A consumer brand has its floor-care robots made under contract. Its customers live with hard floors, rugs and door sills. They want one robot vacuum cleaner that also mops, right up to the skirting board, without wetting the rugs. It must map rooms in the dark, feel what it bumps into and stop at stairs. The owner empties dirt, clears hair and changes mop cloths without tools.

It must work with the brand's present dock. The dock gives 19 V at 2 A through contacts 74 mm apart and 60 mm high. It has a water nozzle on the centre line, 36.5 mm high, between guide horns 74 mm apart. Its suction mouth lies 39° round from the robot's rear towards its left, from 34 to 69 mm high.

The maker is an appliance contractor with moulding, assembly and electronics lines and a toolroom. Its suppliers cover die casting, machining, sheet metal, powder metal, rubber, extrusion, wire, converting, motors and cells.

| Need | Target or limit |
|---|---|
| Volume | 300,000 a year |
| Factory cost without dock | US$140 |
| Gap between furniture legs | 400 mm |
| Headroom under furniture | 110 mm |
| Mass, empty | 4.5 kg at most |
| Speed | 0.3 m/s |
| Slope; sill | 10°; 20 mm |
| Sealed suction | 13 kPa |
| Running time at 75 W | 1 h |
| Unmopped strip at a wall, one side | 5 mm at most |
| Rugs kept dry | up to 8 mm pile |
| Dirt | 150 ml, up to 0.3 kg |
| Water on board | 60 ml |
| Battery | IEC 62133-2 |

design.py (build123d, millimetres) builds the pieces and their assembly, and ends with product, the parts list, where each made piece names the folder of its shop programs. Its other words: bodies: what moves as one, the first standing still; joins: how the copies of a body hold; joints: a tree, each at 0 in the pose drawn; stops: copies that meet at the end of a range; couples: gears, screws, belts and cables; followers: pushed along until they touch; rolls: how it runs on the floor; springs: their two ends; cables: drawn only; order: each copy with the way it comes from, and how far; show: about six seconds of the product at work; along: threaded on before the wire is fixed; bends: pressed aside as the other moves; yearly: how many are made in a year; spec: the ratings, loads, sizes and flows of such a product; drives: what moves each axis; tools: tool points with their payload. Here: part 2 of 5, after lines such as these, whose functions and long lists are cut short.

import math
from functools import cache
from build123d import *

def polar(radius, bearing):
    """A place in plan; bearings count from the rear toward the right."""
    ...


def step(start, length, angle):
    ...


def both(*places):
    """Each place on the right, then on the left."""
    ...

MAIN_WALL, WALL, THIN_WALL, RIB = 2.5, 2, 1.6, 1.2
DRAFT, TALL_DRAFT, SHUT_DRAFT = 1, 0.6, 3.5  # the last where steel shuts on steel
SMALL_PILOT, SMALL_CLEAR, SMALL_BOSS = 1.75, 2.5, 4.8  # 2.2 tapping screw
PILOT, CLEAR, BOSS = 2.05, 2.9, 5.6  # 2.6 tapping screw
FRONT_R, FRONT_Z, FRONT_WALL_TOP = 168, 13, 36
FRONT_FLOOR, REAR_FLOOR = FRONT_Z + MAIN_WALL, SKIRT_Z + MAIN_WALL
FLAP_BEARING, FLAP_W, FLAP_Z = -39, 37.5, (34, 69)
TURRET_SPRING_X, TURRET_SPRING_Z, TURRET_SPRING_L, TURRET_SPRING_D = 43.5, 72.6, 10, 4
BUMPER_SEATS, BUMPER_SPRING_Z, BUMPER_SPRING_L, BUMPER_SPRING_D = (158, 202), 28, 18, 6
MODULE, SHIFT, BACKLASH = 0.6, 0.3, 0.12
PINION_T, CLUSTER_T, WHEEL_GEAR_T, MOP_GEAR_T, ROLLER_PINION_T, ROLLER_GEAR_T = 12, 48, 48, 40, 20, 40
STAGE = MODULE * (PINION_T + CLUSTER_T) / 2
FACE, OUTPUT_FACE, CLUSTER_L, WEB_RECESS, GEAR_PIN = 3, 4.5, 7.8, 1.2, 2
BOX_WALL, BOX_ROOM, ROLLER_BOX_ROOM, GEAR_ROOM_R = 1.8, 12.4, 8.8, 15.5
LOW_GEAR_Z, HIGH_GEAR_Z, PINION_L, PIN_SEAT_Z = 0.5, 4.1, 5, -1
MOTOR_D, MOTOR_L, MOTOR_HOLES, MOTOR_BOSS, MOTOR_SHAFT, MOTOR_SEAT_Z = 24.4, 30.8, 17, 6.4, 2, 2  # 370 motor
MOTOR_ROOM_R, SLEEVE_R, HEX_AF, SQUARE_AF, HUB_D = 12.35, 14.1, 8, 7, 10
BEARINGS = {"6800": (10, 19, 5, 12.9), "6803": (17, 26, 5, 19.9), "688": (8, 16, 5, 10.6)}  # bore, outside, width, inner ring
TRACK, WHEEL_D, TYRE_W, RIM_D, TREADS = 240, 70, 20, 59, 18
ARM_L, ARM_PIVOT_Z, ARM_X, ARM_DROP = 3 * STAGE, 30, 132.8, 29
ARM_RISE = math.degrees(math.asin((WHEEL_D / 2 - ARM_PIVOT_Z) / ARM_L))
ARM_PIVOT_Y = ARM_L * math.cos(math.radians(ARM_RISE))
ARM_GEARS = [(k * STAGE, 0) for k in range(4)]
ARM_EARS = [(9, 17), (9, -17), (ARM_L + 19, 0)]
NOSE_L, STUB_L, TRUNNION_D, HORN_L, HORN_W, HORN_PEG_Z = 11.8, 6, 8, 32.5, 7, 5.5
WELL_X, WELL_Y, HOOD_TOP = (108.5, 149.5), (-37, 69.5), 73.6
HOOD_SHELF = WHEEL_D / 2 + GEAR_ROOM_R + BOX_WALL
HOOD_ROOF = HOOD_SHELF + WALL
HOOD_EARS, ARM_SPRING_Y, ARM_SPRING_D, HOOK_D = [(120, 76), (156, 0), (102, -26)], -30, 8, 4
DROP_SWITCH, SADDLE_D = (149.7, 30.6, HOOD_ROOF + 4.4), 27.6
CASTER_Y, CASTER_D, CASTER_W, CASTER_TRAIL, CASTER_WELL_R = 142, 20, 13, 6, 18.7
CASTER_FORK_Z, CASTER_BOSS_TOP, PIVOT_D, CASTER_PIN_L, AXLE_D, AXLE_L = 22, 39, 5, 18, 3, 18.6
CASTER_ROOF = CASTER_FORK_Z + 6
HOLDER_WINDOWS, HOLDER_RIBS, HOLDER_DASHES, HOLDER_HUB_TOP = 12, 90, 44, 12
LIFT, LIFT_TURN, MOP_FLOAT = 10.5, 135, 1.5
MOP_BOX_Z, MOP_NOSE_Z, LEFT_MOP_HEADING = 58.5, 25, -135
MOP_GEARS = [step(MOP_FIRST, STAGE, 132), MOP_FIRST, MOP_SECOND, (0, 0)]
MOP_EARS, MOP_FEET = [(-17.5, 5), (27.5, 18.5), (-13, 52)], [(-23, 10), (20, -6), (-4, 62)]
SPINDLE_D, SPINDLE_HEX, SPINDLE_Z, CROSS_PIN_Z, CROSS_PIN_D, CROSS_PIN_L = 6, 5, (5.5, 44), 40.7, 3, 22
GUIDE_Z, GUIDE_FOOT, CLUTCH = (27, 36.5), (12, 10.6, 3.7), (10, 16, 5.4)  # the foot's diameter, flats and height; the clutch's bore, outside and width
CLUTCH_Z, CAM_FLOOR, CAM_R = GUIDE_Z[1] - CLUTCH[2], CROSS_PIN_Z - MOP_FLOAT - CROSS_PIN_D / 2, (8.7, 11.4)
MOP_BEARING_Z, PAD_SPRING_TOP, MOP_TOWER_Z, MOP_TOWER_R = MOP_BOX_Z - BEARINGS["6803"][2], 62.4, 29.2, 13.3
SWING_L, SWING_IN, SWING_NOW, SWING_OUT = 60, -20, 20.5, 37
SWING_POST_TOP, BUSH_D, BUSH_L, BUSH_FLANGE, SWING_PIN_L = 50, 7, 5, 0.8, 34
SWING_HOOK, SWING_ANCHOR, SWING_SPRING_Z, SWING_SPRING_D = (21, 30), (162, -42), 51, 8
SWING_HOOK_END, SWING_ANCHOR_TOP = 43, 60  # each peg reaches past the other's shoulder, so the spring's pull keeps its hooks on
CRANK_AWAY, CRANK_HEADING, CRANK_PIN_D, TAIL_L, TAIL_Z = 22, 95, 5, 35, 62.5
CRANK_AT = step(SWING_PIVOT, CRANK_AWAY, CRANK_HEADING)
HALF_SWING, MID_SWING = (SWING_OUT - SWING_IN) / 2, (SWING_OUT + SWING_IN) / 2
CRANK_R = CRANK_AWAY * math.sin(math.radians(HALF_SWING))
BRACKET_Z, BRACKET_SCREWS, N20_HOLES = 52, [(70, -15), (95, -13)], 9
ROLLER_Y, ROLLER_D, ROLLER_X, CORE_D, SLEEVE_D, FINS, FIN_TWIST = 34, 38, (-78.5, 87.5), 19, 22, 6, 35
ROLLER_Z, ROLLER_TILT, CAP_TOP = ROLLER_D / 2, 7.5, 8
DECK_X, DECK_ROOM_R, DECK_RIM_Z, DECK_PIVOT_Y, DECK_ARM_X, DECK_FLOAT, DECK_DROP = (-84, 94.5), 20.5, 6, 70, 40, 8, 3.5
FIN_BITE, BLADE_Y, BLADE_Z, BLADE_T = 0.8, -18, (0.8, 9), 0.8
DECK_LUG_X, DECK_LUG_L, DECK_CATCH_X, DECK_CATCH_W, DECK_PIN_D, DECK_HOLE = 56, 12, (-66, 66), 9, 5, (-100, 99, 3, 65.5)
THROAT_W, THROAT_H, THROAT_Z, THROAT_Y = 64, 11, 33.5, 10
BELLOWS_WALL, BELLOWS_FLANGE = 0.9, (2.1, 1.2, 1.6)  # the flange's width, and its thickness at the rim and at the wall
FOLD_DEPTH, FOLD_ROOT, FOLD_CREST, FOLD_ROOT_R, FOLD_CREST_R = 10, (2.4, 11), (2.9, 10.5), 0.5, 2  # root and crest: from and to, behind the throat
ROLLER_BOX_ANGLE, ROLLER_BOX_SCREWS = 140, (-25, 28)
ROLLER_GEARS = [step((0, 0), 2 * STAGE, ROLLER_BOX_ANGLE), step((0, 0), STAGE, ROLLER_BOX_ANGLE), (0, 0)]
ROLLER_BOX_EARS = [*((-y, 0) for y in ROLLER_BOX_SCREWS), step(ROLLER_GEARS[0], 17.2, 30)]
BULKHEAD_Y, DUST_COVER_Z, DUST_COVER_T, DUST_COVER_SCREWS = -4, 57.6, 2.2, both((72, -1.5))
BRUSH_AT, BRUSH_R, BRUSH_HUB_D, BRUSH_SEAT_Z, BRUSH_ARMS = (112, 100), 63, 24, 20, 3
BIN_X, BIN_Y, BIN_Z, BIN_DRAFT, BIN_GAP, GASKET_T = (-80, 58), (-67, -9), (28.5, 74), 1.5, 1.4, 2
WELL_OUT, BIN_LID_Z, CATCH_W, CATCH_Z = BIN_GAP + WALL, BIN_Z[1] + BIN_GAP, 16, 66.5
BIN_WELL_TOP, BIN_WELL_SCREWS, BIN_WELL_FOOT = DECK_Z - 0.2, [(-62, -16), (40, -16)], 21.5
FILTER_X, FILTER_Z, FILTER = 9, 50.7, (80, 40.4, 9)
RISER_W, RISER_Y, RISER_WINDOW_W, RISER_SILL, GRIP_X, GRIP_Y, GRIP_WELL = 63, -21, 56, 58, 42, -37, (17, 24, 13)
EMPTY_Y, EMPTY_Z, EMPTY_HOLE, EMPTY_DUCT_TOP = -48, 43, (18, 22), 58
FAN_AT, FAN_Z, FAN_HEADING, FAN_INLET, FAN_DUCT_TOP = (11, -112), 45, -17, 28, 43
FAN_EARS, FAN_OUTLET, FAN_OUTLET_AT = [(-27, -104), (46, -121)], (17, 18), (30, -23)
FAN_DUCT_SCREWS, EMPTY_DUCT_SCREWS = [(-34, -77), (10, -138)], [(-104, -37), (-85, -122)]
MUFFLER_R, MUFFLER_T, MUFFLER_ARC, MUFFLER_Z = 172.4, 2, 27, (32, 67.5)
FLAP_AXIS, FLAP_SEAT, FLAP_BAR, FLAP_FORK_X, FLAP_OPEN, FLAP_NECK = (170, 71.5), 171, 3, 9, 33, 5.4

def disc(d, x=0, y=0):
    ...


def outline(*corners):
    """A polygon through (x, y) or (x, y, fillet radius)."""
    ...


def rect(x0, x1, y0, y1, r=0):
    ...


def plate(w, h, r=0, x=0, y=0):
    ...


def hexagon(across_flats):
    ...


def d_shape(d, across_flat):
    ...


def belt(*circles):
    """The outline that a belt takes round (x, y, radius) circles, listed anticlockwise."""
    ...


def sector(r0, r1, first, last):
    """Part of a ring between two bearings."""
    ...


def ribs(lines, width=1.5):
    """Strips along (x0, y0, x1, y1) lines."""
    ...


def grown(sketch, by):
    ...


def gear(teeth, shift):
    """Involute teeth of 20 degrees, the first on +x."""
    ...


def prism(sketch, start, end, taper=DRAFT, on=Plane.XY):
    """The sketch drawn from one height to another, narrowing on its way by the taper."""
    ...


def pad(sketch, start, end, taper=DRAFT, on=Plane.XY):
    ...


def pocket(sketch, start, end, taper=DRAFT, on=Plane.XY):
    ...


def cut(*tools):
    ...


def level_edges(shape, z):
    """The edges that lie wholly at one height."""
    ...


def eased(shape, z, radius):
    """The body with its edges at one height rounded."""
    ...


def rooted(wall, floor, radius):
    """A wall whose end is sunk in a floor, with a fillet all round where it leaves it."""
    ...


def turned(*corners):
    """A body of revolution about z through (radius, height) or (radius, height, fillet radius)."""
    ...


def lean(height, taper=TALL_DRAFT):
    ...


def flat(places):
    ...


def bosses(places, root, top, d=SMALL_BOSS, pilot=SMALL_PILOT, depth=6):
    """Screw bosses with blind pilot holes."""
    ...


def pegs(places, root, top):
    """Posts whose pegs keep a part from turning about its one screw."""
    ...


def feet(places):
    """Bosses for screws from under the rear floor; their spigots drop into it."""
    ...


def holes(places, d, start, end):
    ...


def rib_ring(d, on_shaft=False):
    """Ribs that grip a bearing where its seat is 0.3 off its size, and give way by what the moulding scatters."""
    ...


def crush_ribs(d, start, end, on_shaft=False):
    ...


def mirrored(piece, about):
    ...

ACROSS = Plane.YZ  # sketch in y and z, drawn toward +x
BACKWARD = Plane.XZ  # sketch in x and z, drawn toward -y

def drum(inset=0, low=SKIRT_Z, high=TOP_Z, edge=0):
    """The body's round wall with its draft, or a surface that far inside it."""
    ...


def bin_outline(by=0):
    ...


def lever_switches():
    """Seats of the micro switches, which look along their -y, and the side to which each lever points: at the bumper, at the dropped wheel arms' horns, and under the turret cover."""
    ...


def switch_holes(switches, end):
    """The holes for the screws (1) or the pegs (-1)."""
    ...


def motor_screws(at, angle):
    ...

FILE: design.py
def gear_case(room, height, motor, motor_angle, sleeve_end, pins, ears, seat=MOTOR_SEAT_Z):
    """Tub, motor sleeve, pin bosses and screw ears that all gear cases share; z = 0 is the floor's inside."""
    pad(grown(room, BOX_WALL), height, -BOX_WALL, TALL_DRAFT)
    with Locations(*ears):
        pad(disc(SMALL_BOSS + 0.4), height, height - 7, TALL_DRAFT)
    cut(eased(prism(room, height, 0, TALL_DRAFT), 0, BOX_WALL / 2))
    with Locations(motor):
        r = SLEEVE_R - 0.2
        add(turned((0, seat + WALL), (r - 0.9, seat + WALL), (r - 0.2, seat + WALL - 0.7), (r - 0.1, -1), (r, -1), (r - lean(-1 - sleeve_end), sleeve_end), (0, sleeve_end)))
        cut(turned((0, seat + WALL), (MOTOR_BOSS / 2 + 0.05, seat + WALL), (MOTOR_BOSS / 2 + 0.05, seat), (MOTOR_ROOM_R, seat, BOX_WALL / 2 * (seat > 0)), (MOTOR_ROOM_R + lean(seat - sleeve_end), sleeve_end), (0, sleeve_end)))
    holes(motor_screws(motor, motor_angle), 3.3, seat, seat + WALL)
    for (x, y), gear_z in pins:
        pad(disc(5, x, y), gear_z - 0.2, -1, -DRAFT)
        pocket(disc(GEAR_PIN - 0.02, x, y), PIN_SEAT_Z, gear_z, 0)


def pin_length(height):
    return round(height + 2 * BOX_WALL)


def gear_cover(room, height, pins, ears):
    top = height + BOX_WALL
    pad(grown(room, BOX_WALL) + [disc(SMALL_BOSS + 0.4, *e) for e in ears], height, top, 0)
    for (x, y), gear_z in pins:
        pad(disc(5, x, y), height + 0.5, gear_z + CLUSTER_L + 0.3)
        pad(disc(5.4, x, y), top, top + 1.6, 10)  # the pin is shut in at both ends
        pocket(disc(GEAR_PIN + 0.06, x, y), gear_z, PIN_SEAT_Z + pin_length(height) + 0.1, 0)
    holes(ears, SMALL_CLEAR, height, top)


def cluster_pins(gears):
    return list(zip(gears[1:-1], (HIGH_GEAR_Z, LOW_GEAR_Z)[4 - len(gears):]))


# Wheel modules

def arm_room():
    return belt((0, 0, MOTOR_ROOM_R + 0.05), (STAGE, 0, GEAR_ROOM_R), (ARM_L, 0, GEAR_ROOM_R), (STAGE, 0, GEAR_ROOM_R))


def horn_tip():
    return step((0, 0), HORN_L, 90 - ARM_RISE)


@cache
def make_left_wheel_arm():
    """The pivot is the origin and the axle lies along +x."""
    bearing_d = BEARINGS["6800"][1]
    seat = bearing_d / 2 + 0.15
    with BuildPart() as arm:
        pad(belt((0, 0, HORN_W / 2), (*horn_tip(), HORN_W / 2)), BOX_ROOM, BOX_ROOM - 4, TALL_DRAFT)
        with Locations(horn_tip()):
            pad(disc(HOOK_D), BOX_ROOM - 4, HORN_PEG_Z - 4, TALL_DRAFT)
        gear_case(arm_room(), BOX_ROOM, (0, 0), 90, WELL_X[0] - WALL - 0.5 - ARM_X, cluster_pins(ARM_GEARS), ARM_EARS)
        with Locations(*ARM_EARS):
            pocket(disc(SMALL_PILOT), BOX_ROOM, BOX_ROOM - 5.6, 0)
        with Locations((ARM_L, 0)):
            pad(disc(23), -1, -NOSE_L)
            cut(turned((0, 0), (seat + 0.3, 0), (seat, -0.3), (seat, -5.3), (8.3, -5.3), (8.3, 5 - NOSE_L), (seat, 5 - NOSE_L), (seat, 0.3 - NOSE_L), (seat + 0.3, -NOSE_L), (0, -NOSE_L)))
            crush_ribs(bearing_d, -5.3, -0.8)
            crush_ribs(bearing_d, 5 - NOSE_L, 0.8 - NOSE_L)
    return arm.part


def make_right_wheel_arm():
    return mirrored(make_left_wheel_arm(), Plane.XZ)


def make_arm_cover():
    top = BOX_ROOM + BOX_WALL
    with BuildPart() as cover:
        gear_cover(arm_room(), BOX_ROOM, cluster_pins(ARM_GEARS), ARM_EARS)
        end = WELL_X[1] + WALL - ARM_X + 0.5
        add(turned((0, top), (6, top), (5.9, WELL_X[1] - ARM_X - 0.3), (TRUNNION_D / 2, WELL_X[1] - ARM_X - 0.3), (TRUNNION_D / 2, end - 0.4), (TRUNNION_D / 2 - 0.4, end), (0, end)))
        pocket(disc(4.6), BOX_ROOM, end - 1.4)
    return cover.part


def make_wheel():
    """Its dish opens toward +z, over the arm's bearing nose. The screw draws its web onto the stub's end."""
    r, half = RIM_D / 2, TYRE_W / 2
    web = ARM_X - NOSE_L - STUB_L - TRACK / 2
    seat = web + STUB_L - 0.2
    with BuildPart() as wheel:
        add(turned((0, web - WALL), (r - 2.2, web - WALL, WALL / 2), (r - 2, -half), (r + 1.5, -half), (r + 1.5, 1.2 - half), (r, 1.2 - half), (r - lean(TYRE_W - 1.2), half), (r - 2, half), (r - 2.2, web, WALL / 2),
                   (6.6, web, WALL / 2), (6.3, seat), (0, seat)))
        with PolarLocations(20, 6):
            pad(plate(15.6, RIB), seat - 2, web - 0.5, -TALL_DRAFT)
        pocket(hexagon(HEX_AF + 0.1), seat, web, TALL_DRAFT)
        pocket(disc(CLEAR), web, web - WALL, 0)
    return wheel.part


def make_tyre():
    r, bore, half = WHEEL_D / 2, RIM_D / 2 - 0.65, TYRE_W / 2  # stretched onto the rim
    with BuildPart() as tyre:
        add(turned((bore, 1.2 - half), (r - 0.8, 1.2 - half), (r, 2 - half), (r, half - 0.8), (r - 0.8, half), (bore - lean(TYRE_W - 1.2), half)))
        for start, turn in ((half, 0), (-half, 180 / TREADS)):
            with PolarLocations(r, TREADS, turn + 90 / TREADS):
                pocket(outline((-2.2, -1.4), (1, -2.2), (1, 2.2), (-2.2, 1.4)), start, 0.6, 0)
    return tyre.part


def saddles():
    """Where the arm's sleeve and trunnion turn, between chassis and wheel housing."""
    seat = lambda d, start, end: prism(disc(d, ARM_PIVOT_Y, ARM_PIVOT_Z), start, end, 0, ACROSS)
    return [seat(SADDLE_D, WELL_X[0] - 4, WELL_X[0] + 2), seat(2 * SLEEVE_R, WELL_X[0] + 2, ARM_X - 1), seat(TRUNNION_D + 0.3, WELL_X[1] - 1, WELL_X[1] + 4)]


def wheel_well(by=0):
    return rect(WELL_X[0] - by, WELL_X[1] + by, WELL_Y[0] - by, WELL_Y[1] + by, 4 + by)


@cache
def make_right_wheel_housing():
    split, shelf, drop = ARM_X - BOX_WALL - 0.3, HOOD_ROOF, math.radians(ARM_DROP)
    arch = lambda by: outline((WELL_Y[0] - by, 0), (42 + by, 0), (42 + by, HOOD_TOP - THIN_WALL + by, 30 + by), (WELL_Y[0] - by + 1, HOOD_TOP - THIN_WALL + by, 30 + by))

    def tyre_room(by):
        between_walls = lambda y0, y1, r: prism(rect(WELL_X[0] - by, split + 1 + by, y0, y1, r), ARM_PIVOT_Z, HOOD_TOP + 1, TALL_DRAFT)
        vault = (between_walls(-60, 60, 0) & prism(arch(by + 0.5 * bool(by) - 0.5), 100, 140, 0, ACROSS)).solid()
        gables = vault.faces().sort_by(Axis.X)
        return vault.fillet(WALL / 2 + by, gables[0].edges() + gables[-1].edges() - level_edges(vault, ARM_PIVOT_Z)) & between_walls(WELL_Y[0] - by, 40 + by, 4 + by)

    slot_end = ARM_PIVOT_Y - HORN_W / 2 / math.cos(drop) - (shelf - ARM_PIVOT_Z) * math.tan(drop)
    with BuildPart() as housing:
        add(eased(prism(wheel_well(WALL), ARM_PIVOT_Z, shelf, TALL_DRAFT), shelf, WALL))
        add(tyre_room(WALL))
        add(rooted(prism(rect(split - 2, split + 1 + WALL - lean(shelf - 1 - ARM_PIVOT_Z), WELL_Y[0] + 8, 32), shelf - 1, shelf + 2, TALL_DRAFT), shelf, WALL / 2))
        for x, y in HOOD_EARS:
            pad(belt((x, y, 3.6), (min(max(x, WELL_X[0] + 3), WELL_X[1] - 3), min(y, WELL_Y[1] - 3), 3.6)), ARM_PIVOT_Z, ARM_PIVOT_Z + WALL, 0)
        cut(eased(prism(wheel_well(), ARM_PIVOT_Z, HOOD_SHELF, TALL_DRAFT), HOOD_SHELF, WALL / 2))
        cut(tyre_room(0))
        add(rooted(prism(rect(split - WALL, split, 41.5, WELL_Y[1] + 0.3), HOOD_SHELF + 0.5, ARM_PIVOT_Z + 8, TALL_DRAFT), HOOD_SHELF, WALL / 2))  # holds the arm along its pivot
        cut(*saddles())
        pocket(rect(ARM_X + 0.8, ARM_X + BOX_ROOM + 1, slot_end, ARM_PIVOT_Y + 6, 1), HOOD_SHELF, shelf, 0)
        holes(HOOD_EARS, CLEAR, ARM_PIVOT_Z, ARM_PIVOT_Z + WALL)
        with Locations((ARM_X + HORN_PEG_Z, ARM_SPRING_Y)):  # the spring's anchor
            hook = ARM_PIVOT_Z + HORN_L
            add(turned((0, shelf - 1), (3.8, shelf - 1), (3.6, hook - 5), (HOOK_D / 2, hook - 4.2), (HOOK_D / 2 - 0.08, hook + 4), (0, hook + 4)))
            pocket(disc(4), HOOD_SHELF, hook - 6.2)
        bosses(switch_holes(lever_switches()[2:3], 1), HOOD_SHELF + 1, DROP_SWITCH[2], depth=5.4)
        (x, y), = flat(switch_holes(lever_switches()[2:3], -1))
        pegs([(x, y)], ARM_PIVOT_Z, DROP_SWITCH[2])
        pad(rect(WELL_X[1] + 0.5, x, y - 0.8, y + 0.8), shelf - 0.5, ARM_PIVOT_Z, -TALL_DRAFT)
    return housing.part


def make_left_wheel_housing():
    return mirrored(make_right_wheel_housing(), Plane.YZ)


# Caster and pivots

def pin_profile(length, d=PIVOT_D):
    """The head bears at z = 0."""
    r = d / 2
    return [(0, -length), (r - 0.4, -length), (r, 0.7 - length), (r, 0), (1.68 * r, 0), (1.68 * r, 0.48 * r), (1.52 * r, 0.64 * r), (0, 0.64 * r)]


def headed_pin(length, d=PIVOT_D):
    with BuildPart() as pin:
        add(turned(*pin_profile(length, d)))
    return pin.part


def make_caster_stem():
    return headed_pin(CASTER_PIN_L)


def make_caster_axle():
    return headed_pin(AXLE_L, AXLE_D)


def make_swing_pin():
    return headed_pin(SWING_PIN_L)


def make_caster_fork():
    """The axle snaps into the cheeks past a finger in each, so the wheel is prised out for cleaning."""
    r, z, axle, cheek = CASTER_WELL_R - 1, CASTER_FORK_Z, CASTER_D / 2, CASTER_W / 2 + 0.3
    hub, eye = CASTER_ROOF - BUSH_FLANGE, AXLE_D / 2 + 0.03
    with BuildPart() as fork:
        add(turned((0, z), (r - THIN_WALL - 0.1, z, THIN_WALL / 2), (r - THIN_WALL, FRONT_Z + 0.2), (r, FRONT_Z + 0.2), (r - 0.2, z + WALL, 2.4), (5, z + WALL, WALL / 2), (4.6, hub), (0, hub)))
        profile = outline((-CASTER_TRAIL - 4.5, axle - 3.5, 2), (-1, 5, 3), (14.4, FRONT_Z + 0.2), (14.4, z + 1), (-12, z + 1))  # the cheeks ride up a threshold as skids
        for side in (1, -1):
            wall = rooted(prism(rect(*sorted((side * cheek, side * (cheek + 2.4))), -14, 15), z + 1, 3, TALL_DRAFT), z, WALL / 2)
            add(prism(profile, 0, side * 12, 0, ACROSS) & wall & turned((0, 3), (r - 0.4, 3), (r - 0.4, z), (r - 1.4, z + 1), (0, z + 1)))
        head = AXLE_L / 2 + 1.3
        pad(rect(head, head + 1.6, -CASTER_TRAIL - 2.5, 2.5 - CASTER_TRAIL), z + 1, axle + eye + 0.1, TALL_DRAFT)  # keeps the axle's head in
        throat = outline((-eye - 1, 4), (eye + 0.4, 4), (eye - 0.4, axle - 1.8), (eye - 0.55, axle + 9), (eye - 1.6, axle + 9), (eye - 1.75, axle), (-eye, axle), (-eye - 0.05, axle - 1.8))
        relief = outline((eye + 1.1, 4), (eye + 2.45, 4), (eye + 2.3, axle + 9), (eye + 1.25, axle + 9))
        pocket(Pos(-CASTER_TRAIL, 0) * (throat + relief + disc(2 * eye, 0, axle)), -cheek - 3, cheek + 3, 0, ACROSS)
        pocket(disc(PIVOT_D - 0.05), z, hub, 0)
    return fork.part


def make_caster_wheel():
    r, half = CASTER_D / 2, CASTER_W / 2
    with BuildPart() as wheel:
        with BuildSketch(Plane.XZ):
            with BuildLine():
                ThreePointArc((r - 2.2, -half), (r, 0), (r - 2.2, half))
                Polyline((r - 2.2, half), (r - 3.6, half), (r - 3.9, 1), (3.4, 1), (3.2, half), (1.6, half), (1.6, -half), (3.2, -half), (3.4, -1), (r - 3.9, -1), (r - 3.6, -half), (r - 2.2, -half))
            make_face()
        revolve(axis=Axis.Z)
    return wheel.part


# Mop drives; the spindle is the z axis, and z = 0 the gear case's floor

def mop_room():
    motor, first, second, spindle = MOP_GEARS
    return belt((*spindle, 13.3), (*first, GEAR_ROOM_R), (*motor, MOTOR_ROOM_R + 0.05), (*second, GEAR_ROOM_R)) + disc(2 * GEAR_ROOM_R, *second)


def guide_foot(by=0):
    return disc(GUIDE_FOOT[0] + by) & plate(GUIDE_FOOT[0] + 1, GUIDE_FOOT[1] + by)


def mop_case():
    seat = BEARINGS["6803"][1] / 2 + 0.15
    nose, guide, tower, bearing = (z - MOP_BOX_Z for z in (MOP_NOSE_Z, GUIDE_Z[0], MOP_TOWER_Z, MOP_BEARING_Z))
    floor = guide + GUIDE_FOOT[2]
    gear_case(mop_room(), BOX_ROOM, MOP_GEARS[0], 0, -8, cluster_pins(MOP_GEARS), MOP_EARS)
    add(turned((0, -1), (14.9, -1), (14.8, bearing - 1.8), (MOP_TOWER_R + 0.3, bearing - 1.8, 0.8), (MOP_TOWER_R, tower, 2.3), (7.8, tower, 0.8), (7.7, nose), (0, nose)))
    cut(turned((0, 1), (seat + 0.1, 1), (seat, bearing), (CAM_R[1] + 0.75, bearing), (CAM_R[1] + 0.35, floor, 0.8), (4.95, floor), (4.95, guide), (5.05, nose + 0.3), (5.3, nose), (0, nose)))
    pocket(guide_foot(-0.08), floor, guide, 0)
    pocket(guide_foot(0.6), floor, floor - 0.4, 40)
    crush_ribs(BEARINGS["6803"][1], bearing, -1.2)
    with Locations(*MOP_EARS):
        pocket(disc(SMALL_PILOT), BOX_ROOM, BOX_ROOM - 5.6, 0)


def make_mop_case():
    with BuildPart() as case:
        for (x, y), centre in zip(MOP_FEET, (MOP_GEARS[2], MOP_GEARS[3], MOP_GEARS[0])):
            pad(belt((x, y, 3.8), (*centre, 7)), BOX_ROOM, BOX_ROOM - 2.4, 0)
        mop_case()
        holes(MOP_FEET, CLEAR, BOX_ROOM - 3, BOX_ROOM)
    return case.part


def make_swing_arm():
    hub_low, tail_low = SWING_POST_TOP + BUSH_FLANGE - MOP_BOX_Z, TAIL_Z - MOP_BOX_Z
    with BuildPart() as arm:
        with Locations(Location((0, SWING_L), CRANK_HEADING - MID_SWING)):
            pad(outline((0, -CRANK_PIN_D / 2), (0, -5.2), (6, -7.6, 4), (TAIL_L, -5, 1), (TAIL_L, -CRANK_PIN_D / 2, 0.6)), BOX_ROOM, tail_low, TALL_DRAFT)
        with Locations((0, SWING_L)):
            pad(disc(10.6), BOX_ROOM, hub_low, TALL_DRAFT)
        mop_case()
        pad(disc(HOOK_D, *SWING_HOOK), -1, SWING_HOOK_END - MOP_BOX_Z, TALL_DRAFT)
        with Locations((0, SWING_L)):
            r = BUSH_D / 2 - 0.03
            cut(turned((0, BOX_ROOM), (r + 0.3, BOX_ROOM), (r, BOX_ROOM - 0.3), (r, BOX_ROOM - BUSH_L), (3.1, BOX_ROOM - BUSH_L), (2.95, hub_low + BUSH_L), (r, hub_low + BUSH_L), (r, hub_low + 0.3), (r + 0.3, hub_low), (0, hub_low)))
    return arm.part


def make_mop_cover():
    with BuildPart() as cover:
        gear_cover(mop_room(), BOX_ROOM, cluster_pins(MOP_GEARS), MOP_EARS)
        pocket(disc(10.6, 0, SWING_L), BOX_ROOM, BOX_ROOM + BOX_WALL, 0)
        pad(sector(7.6, 9.2, -70, 70), BOX_ROOM + 0.5, LOW_GEAR_Z + OUTPUT_FACE + 0.3, TALL_DRAFT)  # keeps the mop gear down in its bearing
    return cover.part


def make_mop_gear():
    """Its hub turns in the 6803 and runs on as a fork, which drives both ends of the cross pin and lets it slide."""
    top, r = LOW_GEAR_Z + OUTPUT_FACE, BEARINGS["6803"][0] / 2 - 0.15
    foot, crotch, bearing, spring_seat = (z - MOP_BOX_Z for z in (CAM_FLOOR + 0.3, CROSS_PIN_Z + LIFT + 2, MOP_BEARING_Z, PAD_SPRING_TOP))
    with BuildPart() as wheel:
        pad(gear(MOP_GEAR_T, -SHIFT), LOW_GEAR_Z, top, 0)
        add(turned((0, foot), (r - 0.6, foot), (r - 0.3, foot + 0.5), (r + 0.05, 0), (9.7, 0), (9.7, LOW_GEAR_Z), (0, LOW_GEAR_Z)))
        crush_ribs(BEARINGS["6803"][0], 0, bearing + 0.5, True)
        pocket(disc(SPINDLE_D + 0.5), foot, spring_seat, TALL_DRAFT)
        pocket(plate(20, CROSS_PIN_D + 0.4), foot, crotch, TALL_DRAFT)
        pocket(disc(14) - disc(8.8), top, crotch + 1.4)
        pocket(disc(13.6) - disc(9.2) - plate(20, CROSS_PIN_D + 3), crotch + 1.4, foot + 1.4, TALL_DRAFT)
    return wheel.part


def clutch_flutes(d):
    return [disc(d, *step((0, 0), CLUTCH[1] / 2, 45 * k)) for k in range(8)]


@cache
def make_right_lift_cam():
    """Two ramps on the one-way clutch; z = 0 is the floor. Mopping, the cross pin lies along x, floats over the ramps' feet and pushes the cam round by its two walls.
    Reversed, the clutch holds the cam and the pin climbs: 27 degrees at a radius of 10 ask 0.07 N m for 8 N."""
    (inner, outer), r, rise = CAM_R, CROSS_PIN_D / 2 + 0.03, (LIFT + MOP_FLOAT) * 360 / LIFT_TURN
    foot, top = CROSS_PIN_Z - MOP_FLOAT - r / math.cos(math.atan(rise / (2 * math.pi * inner))), CROSS_PIN_Z + LIFT + 1
    with BuildPart() as cam:
        add(turned((0, CLUTCH_Z), (10, CLUTCH_Z), (10.1, GUIDE_Z[1]), (outer, GUIDE_Z[1]), (outer - 0.02, CAM_FLOOR), (0, CAM_FLOOR)))
        pocket(disc(CLUTCH[1] - 0.08) - clutch_flutes(1.2), CLUTCH_Z, GUIDE_Z[1], 0)
        pocket(disc(SPINDLE_D + 0.6), GUIDE_Z[1], CAM_FLOOR, 0)
        ring = turned((inner - 0.1, CAM_FLOOR - 0.6), (outer - 0.1, CAM_FLOOR - 0.6), (outer - 0.25, top), (inner + 0.05, top))
        section = Plane.XZ * rect(inner - 0.5, outer + 0.5, foot - rise / 2, foot).face()
        ramp = Solid.sweep(section, Wire([Edge.make_helix(rise, rise * (LIFT_TURN + 20) / 360, 10, center=(0, 0, foot))]), is_frenet=True)
        beside = lambda angle, side, z: Rot(0, 0, angle) * rect(0, 14, *sorted((side * (r - lean(z - CAM_FLOOR + 0.6)), side * 14)))
        with PolarLocations(0, 2):
            add(ramp & ring)
            add(prism(beside(LIFT_TURN, 1, CROSS_PIN_Z + LIFT) & beside(180, -1, CROSS_PIN_Z), CAM_FLOOR - 0.6, top, TALL_DRAFT) & ring)
    return cam.part


def make_left_lift_cam():
    return mirrored(make_right_lift_cam(), Plane.XZ)


def make_spindle_guide():
    """An oiled sintered bush that stands still: the spindle turns and slides in it, and the clutch runs on it."""
    with BuildPart() as guide:
        pad(guide_foot(), 0, GUIDE_FOOT[2], 0)
        pad(disc(CLUTCH[0] - 0.02), GUIDE_FOOT[2], GUIDE_Z[1] - GUIDE_Z[0], 0)
        pocket(disc(SPINDLE_D + 0.02), 0, GUIDE_Z[1] - GUIDE_Z[0], 0)
    return guide.part


def spindle_profile(stock=0):
    """The hexagon's tip is at z = 0; stock is left on the shank for grinding."""
    length, hexagon_l, r = SPINDLE_Z[1] - SPINDLE_Z[0], HOLDER_HUB_TOP - SPINDLE_Z[0], SPINDLE_D / 2 - 0.01
    return [(0, 0), (r - 0.8, 0), (r - 0.1, 0.8), (r - 0.1, hexagon_l), (r + stock, hexagon_l), (r + stock, length - 0.3 - stock), (r - 0.3, length), (0, length)]


def make_mop_spindle():
    with BuildPart() as spindle:
        add(turned(*spindle_profile()))
        pocket(disc(8) - hexagon(SPINDLE_HEX), 0, HOLDER_HUB_TOP - SPINDLE_Z[0], 0)
        pocket(disc(CROSS_PIN_D, 0, CROSS_PIN_Z - SPINDLE_Z[0]), -4, 4, 0, ACROSS)
    return spindle.part


def make_pivot_bush():
    with BuildPart() as bush:
        add(turned((PIVOT_D / 2 + 0.08, BUSH_FLANGE), (4.6, BUSH_FLANGE), (4.6, 0), (BUSH_D / 2, 0), (BUSH_D / 2, 0.5 - BUSH_L), (BUSH_D / 2 - 0.3, 0.2 - BUSH_L), (PIVOT_D / 2 + 0.08, 0.2 - BUSH_L)))
    return bush.part


def make_swing_crank():
    """z = 0 is the gearmotor's face."""
    top = TAIL_Z - 0.4 - BRACKET_Z
    with BuildPart() as crank:
        pad(belt((0, 0, 4.5), (CRANK_R, 0, 3.2)), top, top - 2.6, 0)
        pad(disc(6), top - 2, top - 6.4, TALL_DRAFT)
        pad(disc(CRANK_PIN_D, CRANK_R), top, top + 3, 0)
        pocket(d_shape(2.97, 2.48), top, top - 6.4, 0)
    return crank.part


def make_swing_bracket():
    (x, y), (a, b) = CRANK_AT, BRACKET_SCREWS
    with BuildPart() as bracket:
        pad(belt((x, y, 8.5), (*b, 4), (*a, 4)), 0, WALL, 0)
        pad(plate(14.8, 12.8, 1.5, x, y), 0, -5)
        pocket(plate(12.4, 10.4, 0, x, y), -5, 0)
        holes([CRANK_AT], 4.2, 0, WALL)
        holes([(x + side * N20_HOLES / 2, y) for side in (1, -1)], 1.8, 0, WALL)
        holes(BRACKET_SCREWS, CLEAR, 0, WALL)
    return bracket.part


def spring(outer, wire, length):
    with BuildPart() as coil:
        pad(disc(outer) - disc(outer - 2 * wire), 0, length, 0)
    return coil.part


def make_pad_spring():
    return spring(5.6, 0.5, PAD_SPRING_TOP - SPINDLE_Z[1])


def swing_spring_ends():
    hook = (mop_place(1) * Pos(*SWING_HOOK)).position
    start, end = Vector(hook.X, hook.Y, SWING_SPRING_Z), Vector(*SWING_ANCHOR, SWING_SPRING_Z)
    reach = (end - start).normalized() * (HOOK_D / 2 - 0.05)
    return start + reach, end - reach


def make_swing_spring():
    start, end = swing_spring_ends()
    return spring(SWING_SPRING_D, 0.7, round((end - start).length, 1))


def make_arm_spring():
    return spring(ARM_SPRING_D, 0.9, round(ARM_PIVOT_Y - ARM_SPRING_Y - HOOK_D + 0.1, 1))


def make_bumper_spring():
    return spring(BUMPER_SPRING_D, 0.5, BUMPER_SPRING_L)


def make_turret_spring():
    return spring(TURRET_SPRING_D, 0.35, TURRET_SPRING_L)


# Roller deck; the roller's axis is the x axis

def deck_tunnel(by):
    """The roller's chamber, or the deck's outside at a wall's distance."""
    r = DECK_ROOM_R + by
    ends = rect(DECK_X[0] + WALL - by, DECK_X[1] - WALL + by, -r - 2, r + 2)
    arch = outline((-r, 0), (r, 0), (r - lean(r), r, r - 1), (-r + lean(r), r, r - 1))
    vault = (prism(arch, -100, 100, 0, ACROSS) & prism(ends, 0, r + 1, TALL_DRAFT)).solid()
    gables = vault.faces().sort_by(Axis.X)
    return vault.fillet(WALL / 2 + by / 2, gables[0].edges() + gables[-1].edges() - level_edges(vault, 0))


def throat_tool():
    return prism(plate(THROAT_W, THROAT_H, 4, 0, THROAT_Z - ROLLER_Z), ROLLER_Y - THROAT_Y - 3, ROLLER_Y, 0, BACKWARD)


def deck_end_tools():
    x = DECK_X[0]
    return [prism(disc(23.4), x - 3, x + WALL + 1, 0, ACROSS), *(prism(disc(SMALL_PILOT, y, 0), x - 3, x + 7.5, 0, ACROSS) for y in ROLLER_BOX_SCREWS)]


def make_roller_deck():
    r, rim, throat, pivot = DECK_ROOM_R + WALL, DECK_RIM_Z - ROLLER_Z, THROAT_Y - ROLLER_Y, DECK_PIVOT_Y - ROLLER_Y
    chest = lambda by: rect(-THROAT_W / 2 - 3 - by, THROAT_W / 2 + 3 + by, throat + WALL - by, 0, 2 + by)
    with BuildPart() as deck:
        add(deck_tunnel(WALL))
        add(eased(prism(chest(WALL), 0, r + 1, TALL_DRAFT), r + 1, WALL / 2))
        pad(rect(*DECK_X, -r, r) + chest(WALL), 0, rim, TALL_DRAFT)
        for x in (DECK_ARM_X, -DECK_ARM_X):
            for end in (3, -3):
                pad(rect(x - 1.6, x + 1.6, r - 1, pivot + 3.5, 0.5), 0, end, 0)
            pad(disc(DECK_PIN_D, pivot, 0), x, x + math.copysign(10, x), 0, ACROSS)
        for x in (DECK_LUG_X, -DECK_LUG_X):
            pad(rect(x - 4, x + 4, -r - DECK_LUG_L, 1 - r, 1), 0, 2.4, 0)
        for x in DECK_CATCH_X:
            pad(rect(x - 6, x + 6, -r - 1, r + 1), 0, WALL, 0)  # ledges for the guard's catches
        for y in ROLLER_BOX_SCREWS:
            pad(belt((y, 0, SMALL_BOSS / 2), (math.copysign(r - 1, y), 0, SMALL_BOSS / 2)), DECK_X[0], DECK_X[0] + 9, 0, ACROSS)
        up, behind = math.radians(DECK_FLOAT), 14
        stop = (DUST_COVER_Z - ROLLER_Z - (pivot + behind) * math.sin(up)) / math.cos(up)
        pad(rect(-8, 8, -behind, -behind + 2.4), stop, r, -DRAFT)  # meets the dust cover
        cut(deck_tunnel(0))
        cut(eased(prism(chest(0), 0, r - 1, TALL_DRAFT), r - 1, WALL / 2))
        pocket(rect(DECK_X[0] + WALL, DECK_X[1] - WALL, -DECK_ROOM_R, DECK_ROOM_R) + chest(0), 0, rim, -TALL_DRAFT)
        guide = DECK_X[1] - WALL
        for y in (9.2, -10.8):  # guides of the end cap
            add(prism(rect(guide - 3.4, guide + 1, y, y + THIN_WALL), rim, r, -TALL_DRAFT) & prism(disc(2 * r - 1) + rect(-r, r, rim, 0), 0, 100, 0, ACROSS))
        pad(rect(guide - 3.4, guide + 1, -THIN_WALL / 2, THIN_WALL / 2), CAP_TOP + 0.2, r - 1, -TALL_DRAFT)  # the cap's seat
        cut(throat_tool(), *deck_end_tools())
    return deck.part


def roller_box_room():
    motor, first, roller = ROLLER_GEARS
    return belt((*roller, 13), (*first, GEAR_ROOM_R), (*motor, MOTOR_ROOM_R + 0.05), (*first, GEAR_ROOM_R))


def make_roller_gear_case():
    """Seen from the gears' side, so forward is -x."""
    bearing_d = BEARINGS["6800"][1]
    seat = bearing_d / 2 + 0.15
    with BuildPart() as case:
        for x, _ in ROLLER_BOX_EARS[:2]:
            pad(belt((x, 0, 2.8), (0, 0, 2.8)), ROLLER_BOX_ROOM, ROLLER_BOX_ROOM - WALL, 0)
            pad(disc(SMALL_BOSS + 0.6, x, 0), ROLLER_BOX_ROOM - 1, -BOX_WALL, TALL_DRAFT)
        gear_case(roller_box_room(), ROLLER_BOX_ROOM, ROLLER_GEARS[0], ROLLER_BOX_ANGLE + 90, -BOX_WALL, cluster_pins(ROLLER_GEARS), ROLLER_BOX_EARS[2:], -THIN_WALL)
        pad(disc(23), -1, -6.3, TALL_DRAFT)
        cut(turned((0, 0), (seat + 0.3, 0), (seat, -0.3), (seat, -5.3), (8.3, -5.3), (8.3, -6.3), (0, -6.3)))
        crush_ribs(bearing_d, -5.3, -0.8)
        with Locations(*ROLLER_BOX_EARS[:2]):
            pocket(disc(SMALL_CLEAR), -BOX_WALL, ROLLER_BOX_ROOM, -DRAFT)
        holes(ROLLER_BOX_EARS[2:], SMALL_PILOT, ROLLER_BOX_ROOM, ROLLER_BOX_ROOM - 5.6)
    return case.part


def make_roller_gear_cover():
    with BuildPart() as cover:
        pad(belt(*((*e, 2.8) for e in ROLLER_BOX_EARS[:2])), ROLLER_BOX_ROOM, ROLLER_BOX_ROOM + BOX_WALL, 0)
        gear_cover(roller_box_room(), ROLLER_BOX_ROOM, cluster_pins(ROLLER_GEARS), ROLLER_BOX_EARS)
    return cover.part

def roller_bores():
    """The square socket, and the long bore with the bearing's seat."""
    length, bearing_d = ROLLER_X[1] - ROLLER_X[0], BEARINGS["688"][1]
    seat = bearing_d / 2 + 0.15
    bore = turned((0, 14), (6.1, 14), (7.5, length - 5), (seat, length - 5), (seat, length + 1), (0, length + 1)) - [prism(rib, length - 5, length - 0.8, 0) for rib in rib_ring(bearing_d)]
    return prism(plate(SQUARE_AF + 0.5, SQUARE_AF + 0.5), -1, 9, TALL_DRAFT), bore


def make_roller_core():
    """The driven end is at z = 0."""
    length, r = ROLLER_X[1] - ROLLER_X[0], CORE_D / 2
    with BuildPart() as core:
        add(turned((0, 0), (6.6, 0), (6.6, 11), (r, 12), (r, length - 3), (r + 2.5, length - 3), (r + 2.5, length - 1.4), (r, length - 1.4), (r, length), (0, length)))
        cut(*roller_bores())
    return core.part


def make_roller_sleeve():
    """Rubber fins that meet in a V at the middle."""
    length, r = ROLLER_X[1] - ROLLER_X[0], CORE_D / 2
    start, end = 2, length - 3
    middle, tip = (start + end) / 2, ROLLER_D / 2
    with BuildPart() as sleeve:
        with BuildSketch() as section:
            Circle(SLEEVE_D / 2)
            with PolarLocations(0, FINS, 30):
                Polygon((9, -1), (tip - 0.02, -0.55), (tip - 0.02, 0.55), (9, 1), align=None)
        face = section.sketch.face().moved(Pos(0, 0, middle))
        add([Solid.extrude_linear_with_rotation(face, (0, 0, middle), (0, 0, way * (middle - start)), way * FIN_TWIST) for way in (1, -1)])
        cut(turned((0, 0), (6.6, 0), (6.6, 11), (r, 12), (r, length), (0, length)))
    return sleeve.part


def make_roller_cap():
    """Its pin points along +z into the roller's bearing; y is up."""
    low = DECK_RIM_Z - ROLLER_Z
    with BuildPart() as cap:
        pad(rect(-8.7, 8.7, low, CAP_TOP, 2), 0, 2.6, 0)
        add(turned((0, 2), (5.2, 2), (5.1, 4.6), (4.045, 4.6), (4.045, 9.2), (3.6, 9.6), (0, 9.6)))
        pocket(disc(5), 0, 8)
    return cap.part


def catch_flanks(x):
    """Between these stand a pair of the guard's catches, and the windows under their barbs."""
    return prism(plate(DECK_CATCH_W, 60, 0, x), DECK_RIM_Z - ROLLER_Z - WALL, WALL + 4, SHUT_DRAFT)


def catch_windows():
    ledge, low, high = DECK_ROOM_R + WALL + 1, DECK_RIM_Z - ROLLER_Z - WALL, WALL - 0.1
    blade = ((ledge - 0.9, high), (ledge + 0.15, high), (ledge + 0.15 + lean(high - low), low), (ledge - 0.9 - lean(high - low, SHUT_DRAFT), low))
    return [prism(outline(*((side * y, z) for y, z in blade)), x - 5, x + 5, 0, ACROSS) & catch_flanks(x) for x in DECK_CATCH_X for side in (1, -1)]


def make_roller_guard():
    """Its barbs are ramped both ways: a pull of about 20 N at the rim takes it off. The deck's weight bends the fins until its skids run on the floor."""
    top, ledge = DECK_RIM_Z - ROLLER_Z, DECK_ROOM_R + WALL + 1
    with BuildPart() as guard:
        rim = rect(DECK_X[0], DECK_X[1] + 0.5, -ledge - 3.4, ledge + 3.4, 4)
        pad(rim, top, top - 1.2, 0)
        pad(rim, top - 1.2, top - WALL, 45)
        pocket(rect(ROLLER_X[0] + 0.5, ROLLER_X[1] - 1, BLADE_Y, 17.5, 2), top - WALL, top, 0)
        back, crest = BLADE_Y - THIN_WALL, BLADE_Z[1] - ROLLER_Z
        carrier = outline((BLADE_Y, top - 1), (BLADE_Y, crest), (back, crest), (back, top, THIN_WALL / 2), (back - 1, top), (back - 1, top - 1))
        pad(carrier, ROLLER_X[0] + 3, ROLLER_X[1] - 7, 0, ACROSS)  # for the scraper blade
        skid = outline((-16, top - 1), (-16, top - WALL), (-3, FIN_BITE - ROLLER_Z, 8), (4, FIN_BITE - ROLLER_Z, 8), (ledge, top - WALL), (ledge, top - 1))
        for x in (DECK_X[0] + 3.4, DECK_X[1] - 3.4):
            add(prism(skid, x - 2, x + 2, 0, ACROSS) & prism(plate(2.4, 60, 0, x), top - 1, -ROLLER_Z, 3))
        for x in DECK_CATCH_X:
            for side in (1, -1):
                barb_z = WALL + 0.1
                hook = outline(*((side * y, z) for y, z in ((ledge + 0.15, top - 1), (ledge + 2, top - 1), (ledge + 1.5, barb_z + 3.2), (ledge + 0.5, barb_z + 3.2), (ledge - 0.6, barb_z + 0.9), (ledge - 0.6, barb_z + 0.55), (ledge + 0.15, barb_z - 0.2))))
                add(prism(hook, x - 5, x + 5, 0, ACROSS) & catch_flanks(x))
        heel, toe = ledge + 0.5, ledge + 7.5  # ramp for thresholds
        pad(outline((heel, top, 1.5), (heel - 1, top), (heel - 1, top - WALL), (heel, top - WALL), (toe, top + 5), (toe, top + 6), (toe - 1.6, top + 6)), DECK_X[0] + 4, DECK_X[1] - 4, 0, ACROSS)
        pocket(outline((heel, top - WALL), (toe, top - WALL), (toe, top + 5)), -100, 100, 0, ACROSS)
        cut(*catch_windows())
    return guard.part


def make_scraper_blade():
    """Wipes the floor behind the roller, and folds back over a tile's edge."""
    with BuildPart() as blade:
        pad(rect(ROLLER_X[0] + 3, ROLLER_X[1] - 7, *BLADE_Z, 1), 0, BLADE_T, 0)
    return blade.part


# Side brush

def make_brush_hub():
    """z = 0 is the floor."""
    r = BRUSH_HUB_D / 2
    with BuildPart() as hub:
        add(turned((0, 4), (r, 4, 1.5), (r + 0.1, 9), (r - 1.5, 9), (r - 1.6, 6), (4.1, 6), (3.9, 16), (0, 16)))
        with PolarLocations(0, BRUSH_ARMS):
            pad(rect(r - 1, 27, -3.2, 3.2, 1), 9, 5.2, 2)
            pocket(rect(r + 2, 28, -1.8, 1.8), 5.2, 7.5, 0)
        pocket(d_shape(4.1, 3.6), 16, 8, 0)
        pocket(disc(6), 4, 5.6, 5)
        # A finger whose barb, over a window in the floor, snaps into the shaft's groove; its ramps let it off again
        pocket(rect(-5, 5, -5, -1.2) - rect(-1.4, 1.4, -6, 0), 16, 7, TALL_DRAFT)
        pocket(rect(-1.55, 1.55, -2.1, -0.9), 4, 16, 0)
        pad(outline((-2.6, 14.6), (-2.1, 14.6), (-1.6, 15.1), (-1.6, 15.5), (-2.1, 16), (-2.6, 16)), -1.2, 1.2, 0, ACROSS)
    return hub.part


def make_bristle_tuft():
    """As the floor bends it; free, its tip hangs 3 lower."""
    root = BRUSH_HUB_D / 2 + 2.1
    with BuildPart() as tuft:
        pad(outline((root, 7.5), (root, 5.4), (26, 5.4), (38, 1.6), (49, 0), (BRUSH_R, 0), (BRUSH_R, 1), (49, 1.3), (38, 3.2), (27.5, 7.5)), -5, 5, 0, BACKWARD)
        add(prism(outline((root, -1.75), (29, -1.75), (BRUSH_R, -4), (BRUSH_R, 4), (29, 1.75), (root, 1.75)), 0, 9, 0), mode=Mode.INTERSECT)
    return tuft.part


# Bin and air way

def bin_wall(side, by):
    """A sketch plane on the leaning front, rear or left wall, that far outside the bin; it looks outward and y counts from the floor."""
    slope = math.radians(BIN_DRAFT)
    point, out = {"front": ((0, BIN_Y[1]), (0, 1)), "rear": ((0, BIN_Y[0]), (0, -1)), "left": ((BIN_X[0], 0), (-1, 0))}[side]
    shift = by - BIN_Z[1] * math.tan(slope)
    return Plane((point[0] + out[0] * shift, point[1] + out[1] * shift, 0), x_dir=(-out[1], out[0], 0), z_dir=(out[0] * math.cos(slope), out[1] * math.cos(slope), -math.sin(slope)))


PORTS = {"front": (0, THROAT_Z + 3, THROAT_W - 4, THROAT_H - 2), "rear": (FILTER_X, FILTER_Z, FILTER[0] - 12, FILTER[1] - 12), "left": (-EMPTY_Y, EMPTY_Z, *EMPTY_HOLE)}


def port_tools(by):
    """The air's three openings in a wall that far outside the bin."""
    tools = []
    for side, (along, z, w, h) in PORTS.items():
        wall = bin_wall(side, by)
        level = Plane(wall.from_local_coords((0, z)), x_dir=wall.x_dir, z_dir=(wall.z_dir.X, wall.z_dir.Y, 0))
        tools.append(prism(plate(w, h, 3, along, 0), -3, 4, 0, level))
    return tools


def bin_body(by, low, high):
    return prism(bin_outline(by + lean(high - BIN_Z[1], BIN_DRAFT)), high, low, BIN_DRAFT)


def bin_ends():
    """A place at each end of the bin whose +x looks outward."""
    return [Location((x, sum(BIN_Y) / 2), turn) for x, turn in zip(BIN_X, (180, 0))]


def catch_grooves():
    return [prism(rect(-1.05, 4, -CATCH_W / 2 - 0.3, CATCH_W / 2 + 0.3), CATCH_Z - 5.5, CATCH_Z + 0.1, 0).moved(end) for end in bin_ends()]


def outlet_tools():
    """The emptying port, and the rebate in which its flap lies flush."""
    (along, z, w, h), wall = PORTS["left"], bin_wall("left", 0)
    return [prism(plate(w, h, 3, along, z), -0.8, 4, 0, wall), prism(plate(w - 3, h - 5, 2, along, z - 1), -3, 4, 0, wall)]


def make_dust_bin():
    """A riser takes the air from the inlet to a window over the dirt, and makes a box section of the front wall."""
    w, _, t = FILTER
    riser = lambda by: rect(-RISER_W / 2 - by, RISER_W / 2 + by, RISER_Y - by, BIN_Y[1] + 5, 2 + by)
    floor = BIN_Z[0] + WALL
    inside = bin_body(-WALL, floor, BIN_Z[1])
    with BuildPart() as tub:
        add(eased(bin_body(0, *BIN_Z), BIN_Z[0], 1.5))  # no rounder, or the well's gaskets would lose their land
        for room in (inside - prism(riser(THIN_WALL), BIN_Z[1], BIN_Z[0], -TALL_DRAFT), inside & prism(riser(0), BIN_Z[1], BIN_Z[0], TALL_DRAFT)):
            room = room.solid()
            upright = room.edges().filter_by(lambda edge: edge.length > 30 and abs(edge.center().X) < RISER_W / 2 + 3 and edge.center().Y > BIN_Y[1] - 4 and floor + 1 < edge.center().Z < BIN_Z[1] - 1)
            cut(room.fillet(WALL / 2, level_edges(room, floor) + upright))
        for side in (1, -1):  # the filter slides down between these, and their feet press it onto its gasket
            x, y = FILTER_X + side * (w / 2 + 0.4), BIN_Y[0] + WALL + BIN_GAP + t + 1.5
            pad(outline((x, BIN_Y[0] + 1.5), (x + side * THIN_WALL, BIN_Y[0] + 1.5), (x + side * THIN_WALL, y + THIN_WALL, 1.5 * THIN_WALL), (x - side * 3, y + THIN_WALL), (x - side * 3, y), (x, y, THIN_WALL / 2)), FILTER_Z + 6, BIN_Z[0] + 1, -TALL_DRAFT)
            root = Vector(x + side * THIN_WALL / 2, BIN_Y[0] + WALL + 0.8, FILTER_Z - 6)
            fillet(tub.edges().sort_by_distance(root)[:2], THIN_WALL / 2)
        pocket(plate(RISER_WINDOW_W, 8, 0, 0, RISER_Y), BIN_Z[1], RISER_SILL)
        cut(*port_tools(0)[:2], *outlet_tools(), *catch_grooves())
    return tub.part


def barb_flanks():
    """Between these stand a catch of the lid and the opening over its barb."""
    return prism(plate(10, CATCH_W), BIN_LID_Z + WALL, CATCH_Z - 3, SHUT_DRAFT)


def barb_openings():
    top = BIN_LID_Z + WALL
    blade = outline((-0.9 - lean(top - CATCH_Z, SHUT_DRAFT), top), (0.1, top), (0.1, BIN_LID_Z), (-0.1, CATCH_Z), (-0.9, CATCH_Z))
    return [(prism(blade, -CATCH_W, CATCH_W, 0, BACKWARD) & barb_flanks()).moved(end) for end in bin_ends()]


def make_bin_lid():
    """It carries the bin by two catches, which the well's walls keep shut; outside the well a thumbnail lifts them."""
    low, tail = BIN_LID_Z, CATCH_Z - 2.8
    hanging = lambda sketch, end, taper: add(rooted(prism(sketch, low + 0.2, end, taper), low, THIN_WALL / 2))
    with BuildPart() as lid:
        pad(bin_outline(), low, low + WALL, 0)
        with Locations(*bin_ends()):
            pad(rect(-1, 1.25, -CATCH_W / 2 - 3, CATCH_W / 2 + 3), low, low + WALL, 0)
            hook = outline((0.1, low), (1.25, low), (0.98, tail), (-0.1, tail), (-0.9, CATCH_Z - 0.5), (-0.9, CATCH_Z), (-0.1, CATCH_Z))
            add(prism(hook, -CATCH_W, CATCH_W, 0, BACKWARD) & barb_flanks())
        hanging(plate(50, 2.6, 0, FILTER_X, BIN_Y[0] + WALL + BIN_GAP + FILTER[2] + 1.1), low - 8.5, 4)  # wedges the filter's top onto its gasket
        pad(ribs([(FILTER_X + x, BIN_Y[0] + 5.5, FILTER_X + x, BIN_Y[0] + 13) for x in (-20, 20)], RIB), low, FILTER_Z + FILTER[1] / 2 + 0.3)  # keep it down
        hanging(bin_outline(-WALL - 0.2) - bin_outline(-WALL - 1.7), BIN_Z[1] - 2.6, 2)  # a spigot holds the bin's rim out against the suction
        cut(*barb_openings())
        with Locations(*both(((RISER_W + THIN_WALL) / 2, BIN_Y[1]))):  # its gaps for the riser's walls
            pocket(plate(THIN_WALL + 2, 12), low, BIN_Z[1] - 3, -2)
        hanging(plate(RISER_WINDOW_W - 0.6, THIN_WALL, 0, 0, RISER_Y - THIN_WALL / 2), BIN_Z[1] - 4, TALL_DRAFT)  # the flap hangs on this
        (width, length, depth), radius = GRIP_WELL, THIN_WALL / 2
        floor = low + WALL - depth
        cup = prism(plate(width + 2 * THIN_WALL, length + 2 * THIN_WALL, 6 + THIN_WALL), low + 0.2, floor - THIN_WALL, TALL_DRAFT)
        with Locations(*both((GRIP_X, GRIP_Y))):  # wells for finger and thumb
            add(rooted(eased(cup, floor - THIN_WALL, radius + THIN_WALL), low, radius))
            cut(eased(prism(plate(width, length, 6), low + WALL, floor, TALL_DRAFT), floor, radius))
    return lid.part


def make_lid_gasket():
    with BuildPart() as frame:
        pad(bin_outline() - bin_outline(-WALL - 0.2), 0, GASKET_T, 0)
    return frame.part


def make_battery_pad():
    with BuildPart() as foam:
        pad(plate(100, 18, 2), 0, GASKET_T, 0)
    return foam.part


def gasket(side, border):
    with BuildPart() as frame:
        w, h = PORTS[side][2:]
        pad(plate(w + 2 * border, h + 2 * border, 3 + border) - plate(w, h, 3), 0, GASKET_T, 0)
    return frame.part


def make_inlet_gasket():
    return gasket("front", 3.2)


def make_filter_gasket():
    return gasket("rear", 4)


def make_emptying_gasket():
    return gasket("left", 4)


def make_bin_flap():
    """Closes the riser's window; the air lifts it."""
    with BuildPart() as flap:
        pad(rect(-RISER_WINDOW_W / 2 - 1.5, RISER_WINDOW_W / 2 + 1.5, RISER_SILL - 1.5, BIN_Z[1], 2), 0, 0.5, 0)
    return flap.part


def make_outlet_flap():
    """The robot's suction holds it shut; the dock's lifts it."""
    with BuildPart() as flap:
        pad(plate(EMPTY_HOLE[0] - 0.6, EMPTY_HOLE[1] - 0.6, 2.7), 0, 0.8, 0)
    return flap.part


def make_bin_well():
    floor = REAR_FLOOR + WALL
    with BuildPart() as well:
        add(bin_body(WELL_OUT, REAR_FLOOR, BIN_WELL_TOP))
        cut(eased(bin_body(BIN_GAP, floor, BIN_WELL_TOP), floor, WALL / 2))
        with Locations(*BIN_WELL_SCREWS):
            pad(disc(9), REAR_FLOOR + 1, BIN_WELL_FOOT)
            pocket(disc(5.8), floor, BIN_WELL_FOOT + WALL)
            pocket(disc(CLEAR), BIN_WELL_FOOT, floor, 0)
        for x in (-45, 25):  # the bin stands on these
            pad(rect(x, x + RIB, BIN_Y[0] + 6, BIN_Y[1] - 6), BIN_Z[0], floor - 0.5, -DRAFT)
        guides = [*((BIN_X[1] - 2, y, BIN_X[1] + 2, y) for y in (-20, -56)), *((x, y - 2, x, y + 2) for x in (-60, 51) for y in BIN_Y)]  # they set the gaskets' squeeze
        add((prism(ribs(guides, RIB), CATCH_Z, floor - 0.5, -TALL_DRAFT) & bin_body(BIN_GAP + 1, REAR_FLOOR, BIN_WELL_TOP)) - bin_body(0.1, REAR_FLOOR, BIN_WELL_TOP))
        cut(*port_tools(WELL_OUT))
    return well.part


def bellows_loft(front, rear, rise, inset):
    """The fold between the stations of two necks. A station: how far back it lies, and how far outside the throat. inset: 0 for the outside, the wall for the bore."""
    by = BELLOWS_WALL - inset
    root, crest = ((a + inset, b - inset) for a, b in (FOLD_ROOT, FOLD_CREST))
    levels = ((0, (*front, (root[0], by))), (rise / 2, [(z, by + FOLD_DEPTH) for z in crest]), (rise, ((root[1], by), *rear)))
    body = Solid.make_loft([(Pos(0, up, z) * plate(THROAT_W + 2 * out, THROAT_H + 2 * out, 4 + out)).face().outer_wire() for up, stations in levels for z, out in stations], True)
    for places, radius in ((root, FOLD_ROOT_R + inset), (crest, FOLD_CREST_R - inset)):
        body = body.fillet(radius, [edge for z in places for edge in level_edges(body, z)])
    return body


def make_bellows():
    """Runs from the deck's throat, at z = 0, back to the bin well. One deep fold in rubber of 40 Shore A lets the deck float under its own weight."""
    wall, rise = bin_wall("front", WELL_OUT), PORTS["front"][1] - THROAT_Z
    length = THROAT_Y - wall.from_local_coords((0, THROAT_Z + rise)).Y
    width, at_rim, at_wall = BELLOWS_FLANGE
    flange = ((-1, width), (at_rim, width), (at_wall, BELLOWS_WALL))
    with BuildPart() as bellows:
        add(bellows_loft(flange, [(length - z, out) for z, out in reversed(flange)], rise, 0))
        cut(bellows_loft([(-2, 0)], [(length + 2, 0)], rise, BELLOWS_WALL))
        home = bellows_place().inverse()
        cut(prism(plate(100, 100), 0, -5, 0, wall).moved(home), prism(plate(100, 100), 0, 5, 0, Plane((0, THROAT_Y, ROLLER_Z), x_dir=(1, 0, 0), z_dir=(0, 1, math.tan(math.radians(TALL_DRAFT))))).moved(home))
    return bellows.part


def bellows_place():
    return Plane((0, THROAT_Y, THROAT_Z), x_dir=(1, 0, 0), z_dir=(0, -1, 0)).location


def beyond_well(side):
    return prism(plate(400, 400), WELL_OUT, -40, 0, bin_wall(side, 0))


def fan_duct_room(by=0):
    """The tall chamber behind the filter, and the low one under the fan."""
    x0, x1, y = FILTER_X - FILTER[0] / 2 + 4, FILTER_X + FILTER[0] / 2 - 4, BIN_Y[0] - 9
    roof, ceiling, radius = FILTER_Z + FILTER[1] / 2 - 3 + by, FAN_DUCT_TOP - THIN_WALL + by, THIN_WALL / 2
    tall = prism(rect(x0 - by, x1 + by, y - by, BIN_Y[0] + 8, 2 + by), REAR_FLOOR, roof, TALL_DRAFT)
    low = prism(belt((x0 + 5, y + 6, 3 + by), (*FAN_AT, 20 + by), (x1 - 5, y + 6, 3 + by)), REAR_FLOOR, ceiling)
    room = (eased(tall, roof, radius + by) + eased(low, ceiling, radius + by / 4)).solid()  # the low roof keeps a flat for the fan's gasket
    knee = level_edges(room, ceiling).filter_by(Axis.X).sort_by(Axis.Y)[-1:]
    return room.fillet(radius + THIN_WALL - by, knee)


def make_fan_duct():
    with BuildPart() as duct:
        add(fan_duct_room(THIN_WALL))
        for (x, y), to in zip(FAN_DUCT_SCREWS, ((-26, -73), FAN_AT)):
            pad(belt((x, y, 1), (*to, 1)), REAR_FLOOR, REAR_FLOOR + 6)
        feet(FAN_DUCT_SCREWS)
        cut(fan_duct_room(), beyond_well("rear"))
        holes([FAN_AT], FAN_INLET, FAN_DUCT_TOP - 3, FAN_DUCT_TOP)
    return duct.part


def make_fan_gasket():
    with BuildPart() as ring:
        pad(disc(FAN_INLET + 12) - disc(FAN_INLET), 0, 3, 0)
    return ring.part


def fan_place():
    return Location((*FAN_AT, FAN_Z), FAN_HEADING)


def exhaust_place():
    """The fan's outlet, looking along z."""
    return fan_place() * Plane((*FAN_OUTLET_AT, 11), x_dir=(0, 1, 0), z_dir=(1, 0, 0)).location


def make_exhaust_duct():
    w, h = FAN_OUTLET
    with BuildPart() as duct:
        pad(plate(w + 3, h + 3, 3.5), -4.5, 62, -DRAFT)
        pocket(plate(w + 0.06, h + 0.06, 2), 0, -4.5, -TALL_DRAFT)
        pocket(plate(w - 0.4, h - 0.4, 1.8), 0, 62, -DRAFT)
        add(drum(5).moved(exhaust_place().inverse()), mode=Mode.INTERSECT)
    return duct.part


def make_muffler():
    """Open-cell foam behind the right grille."""
    with BuildPart() as foam:
        pad(sector(MUFFLER_R - MUFFLER_T, MUFFLER_R, -MUFFLER_ARC / 2, MUFFLER_ARC / 2), *MUFFLER_Z, 0)
    return foam.part


def emptying_room(by=0):
    mouth, w = polar(FLAP_SEAT, FLAP_BEARING), EMPTY_HOLE[0] / 2 + 1 + by
    bend, x = polar(FLAP_SEAT - 14, FLAP_BEARING), -101
    out = step(mouth, 6, FLAP_BEARING - 90)
    beside = lambda p, side: step(p, side * w, FLAP_BEARING)
    knee = lambda side: (x + side * w, bend[1] + (x + side * w - beside(bend, side)[0]) / math.tan(math.radians(-FLAP_BEARING)) + beside(bend, side)[1] - bend[1])
    plan = outline((BIN_X[0] + 5, EMPTY_Y + w), (x - w, EMPTY_Y + w, 3 + 2 * w - by), (*knee(-1), 3), beside(out, -1), beside(out, 1), (*knee(1), 14), (x + w, EMPTY_Y - w, 4 - by), (BIN_X[0] + 5, EMPTY_Y - w))
    roof = EMPTY_DUCT_TOP - THIN_WALL + by
    return eased(prism(plan, REAR_FLOOR, roof, TALL_DRAFT), roof, THIN_WALL / 2 + by / 2)
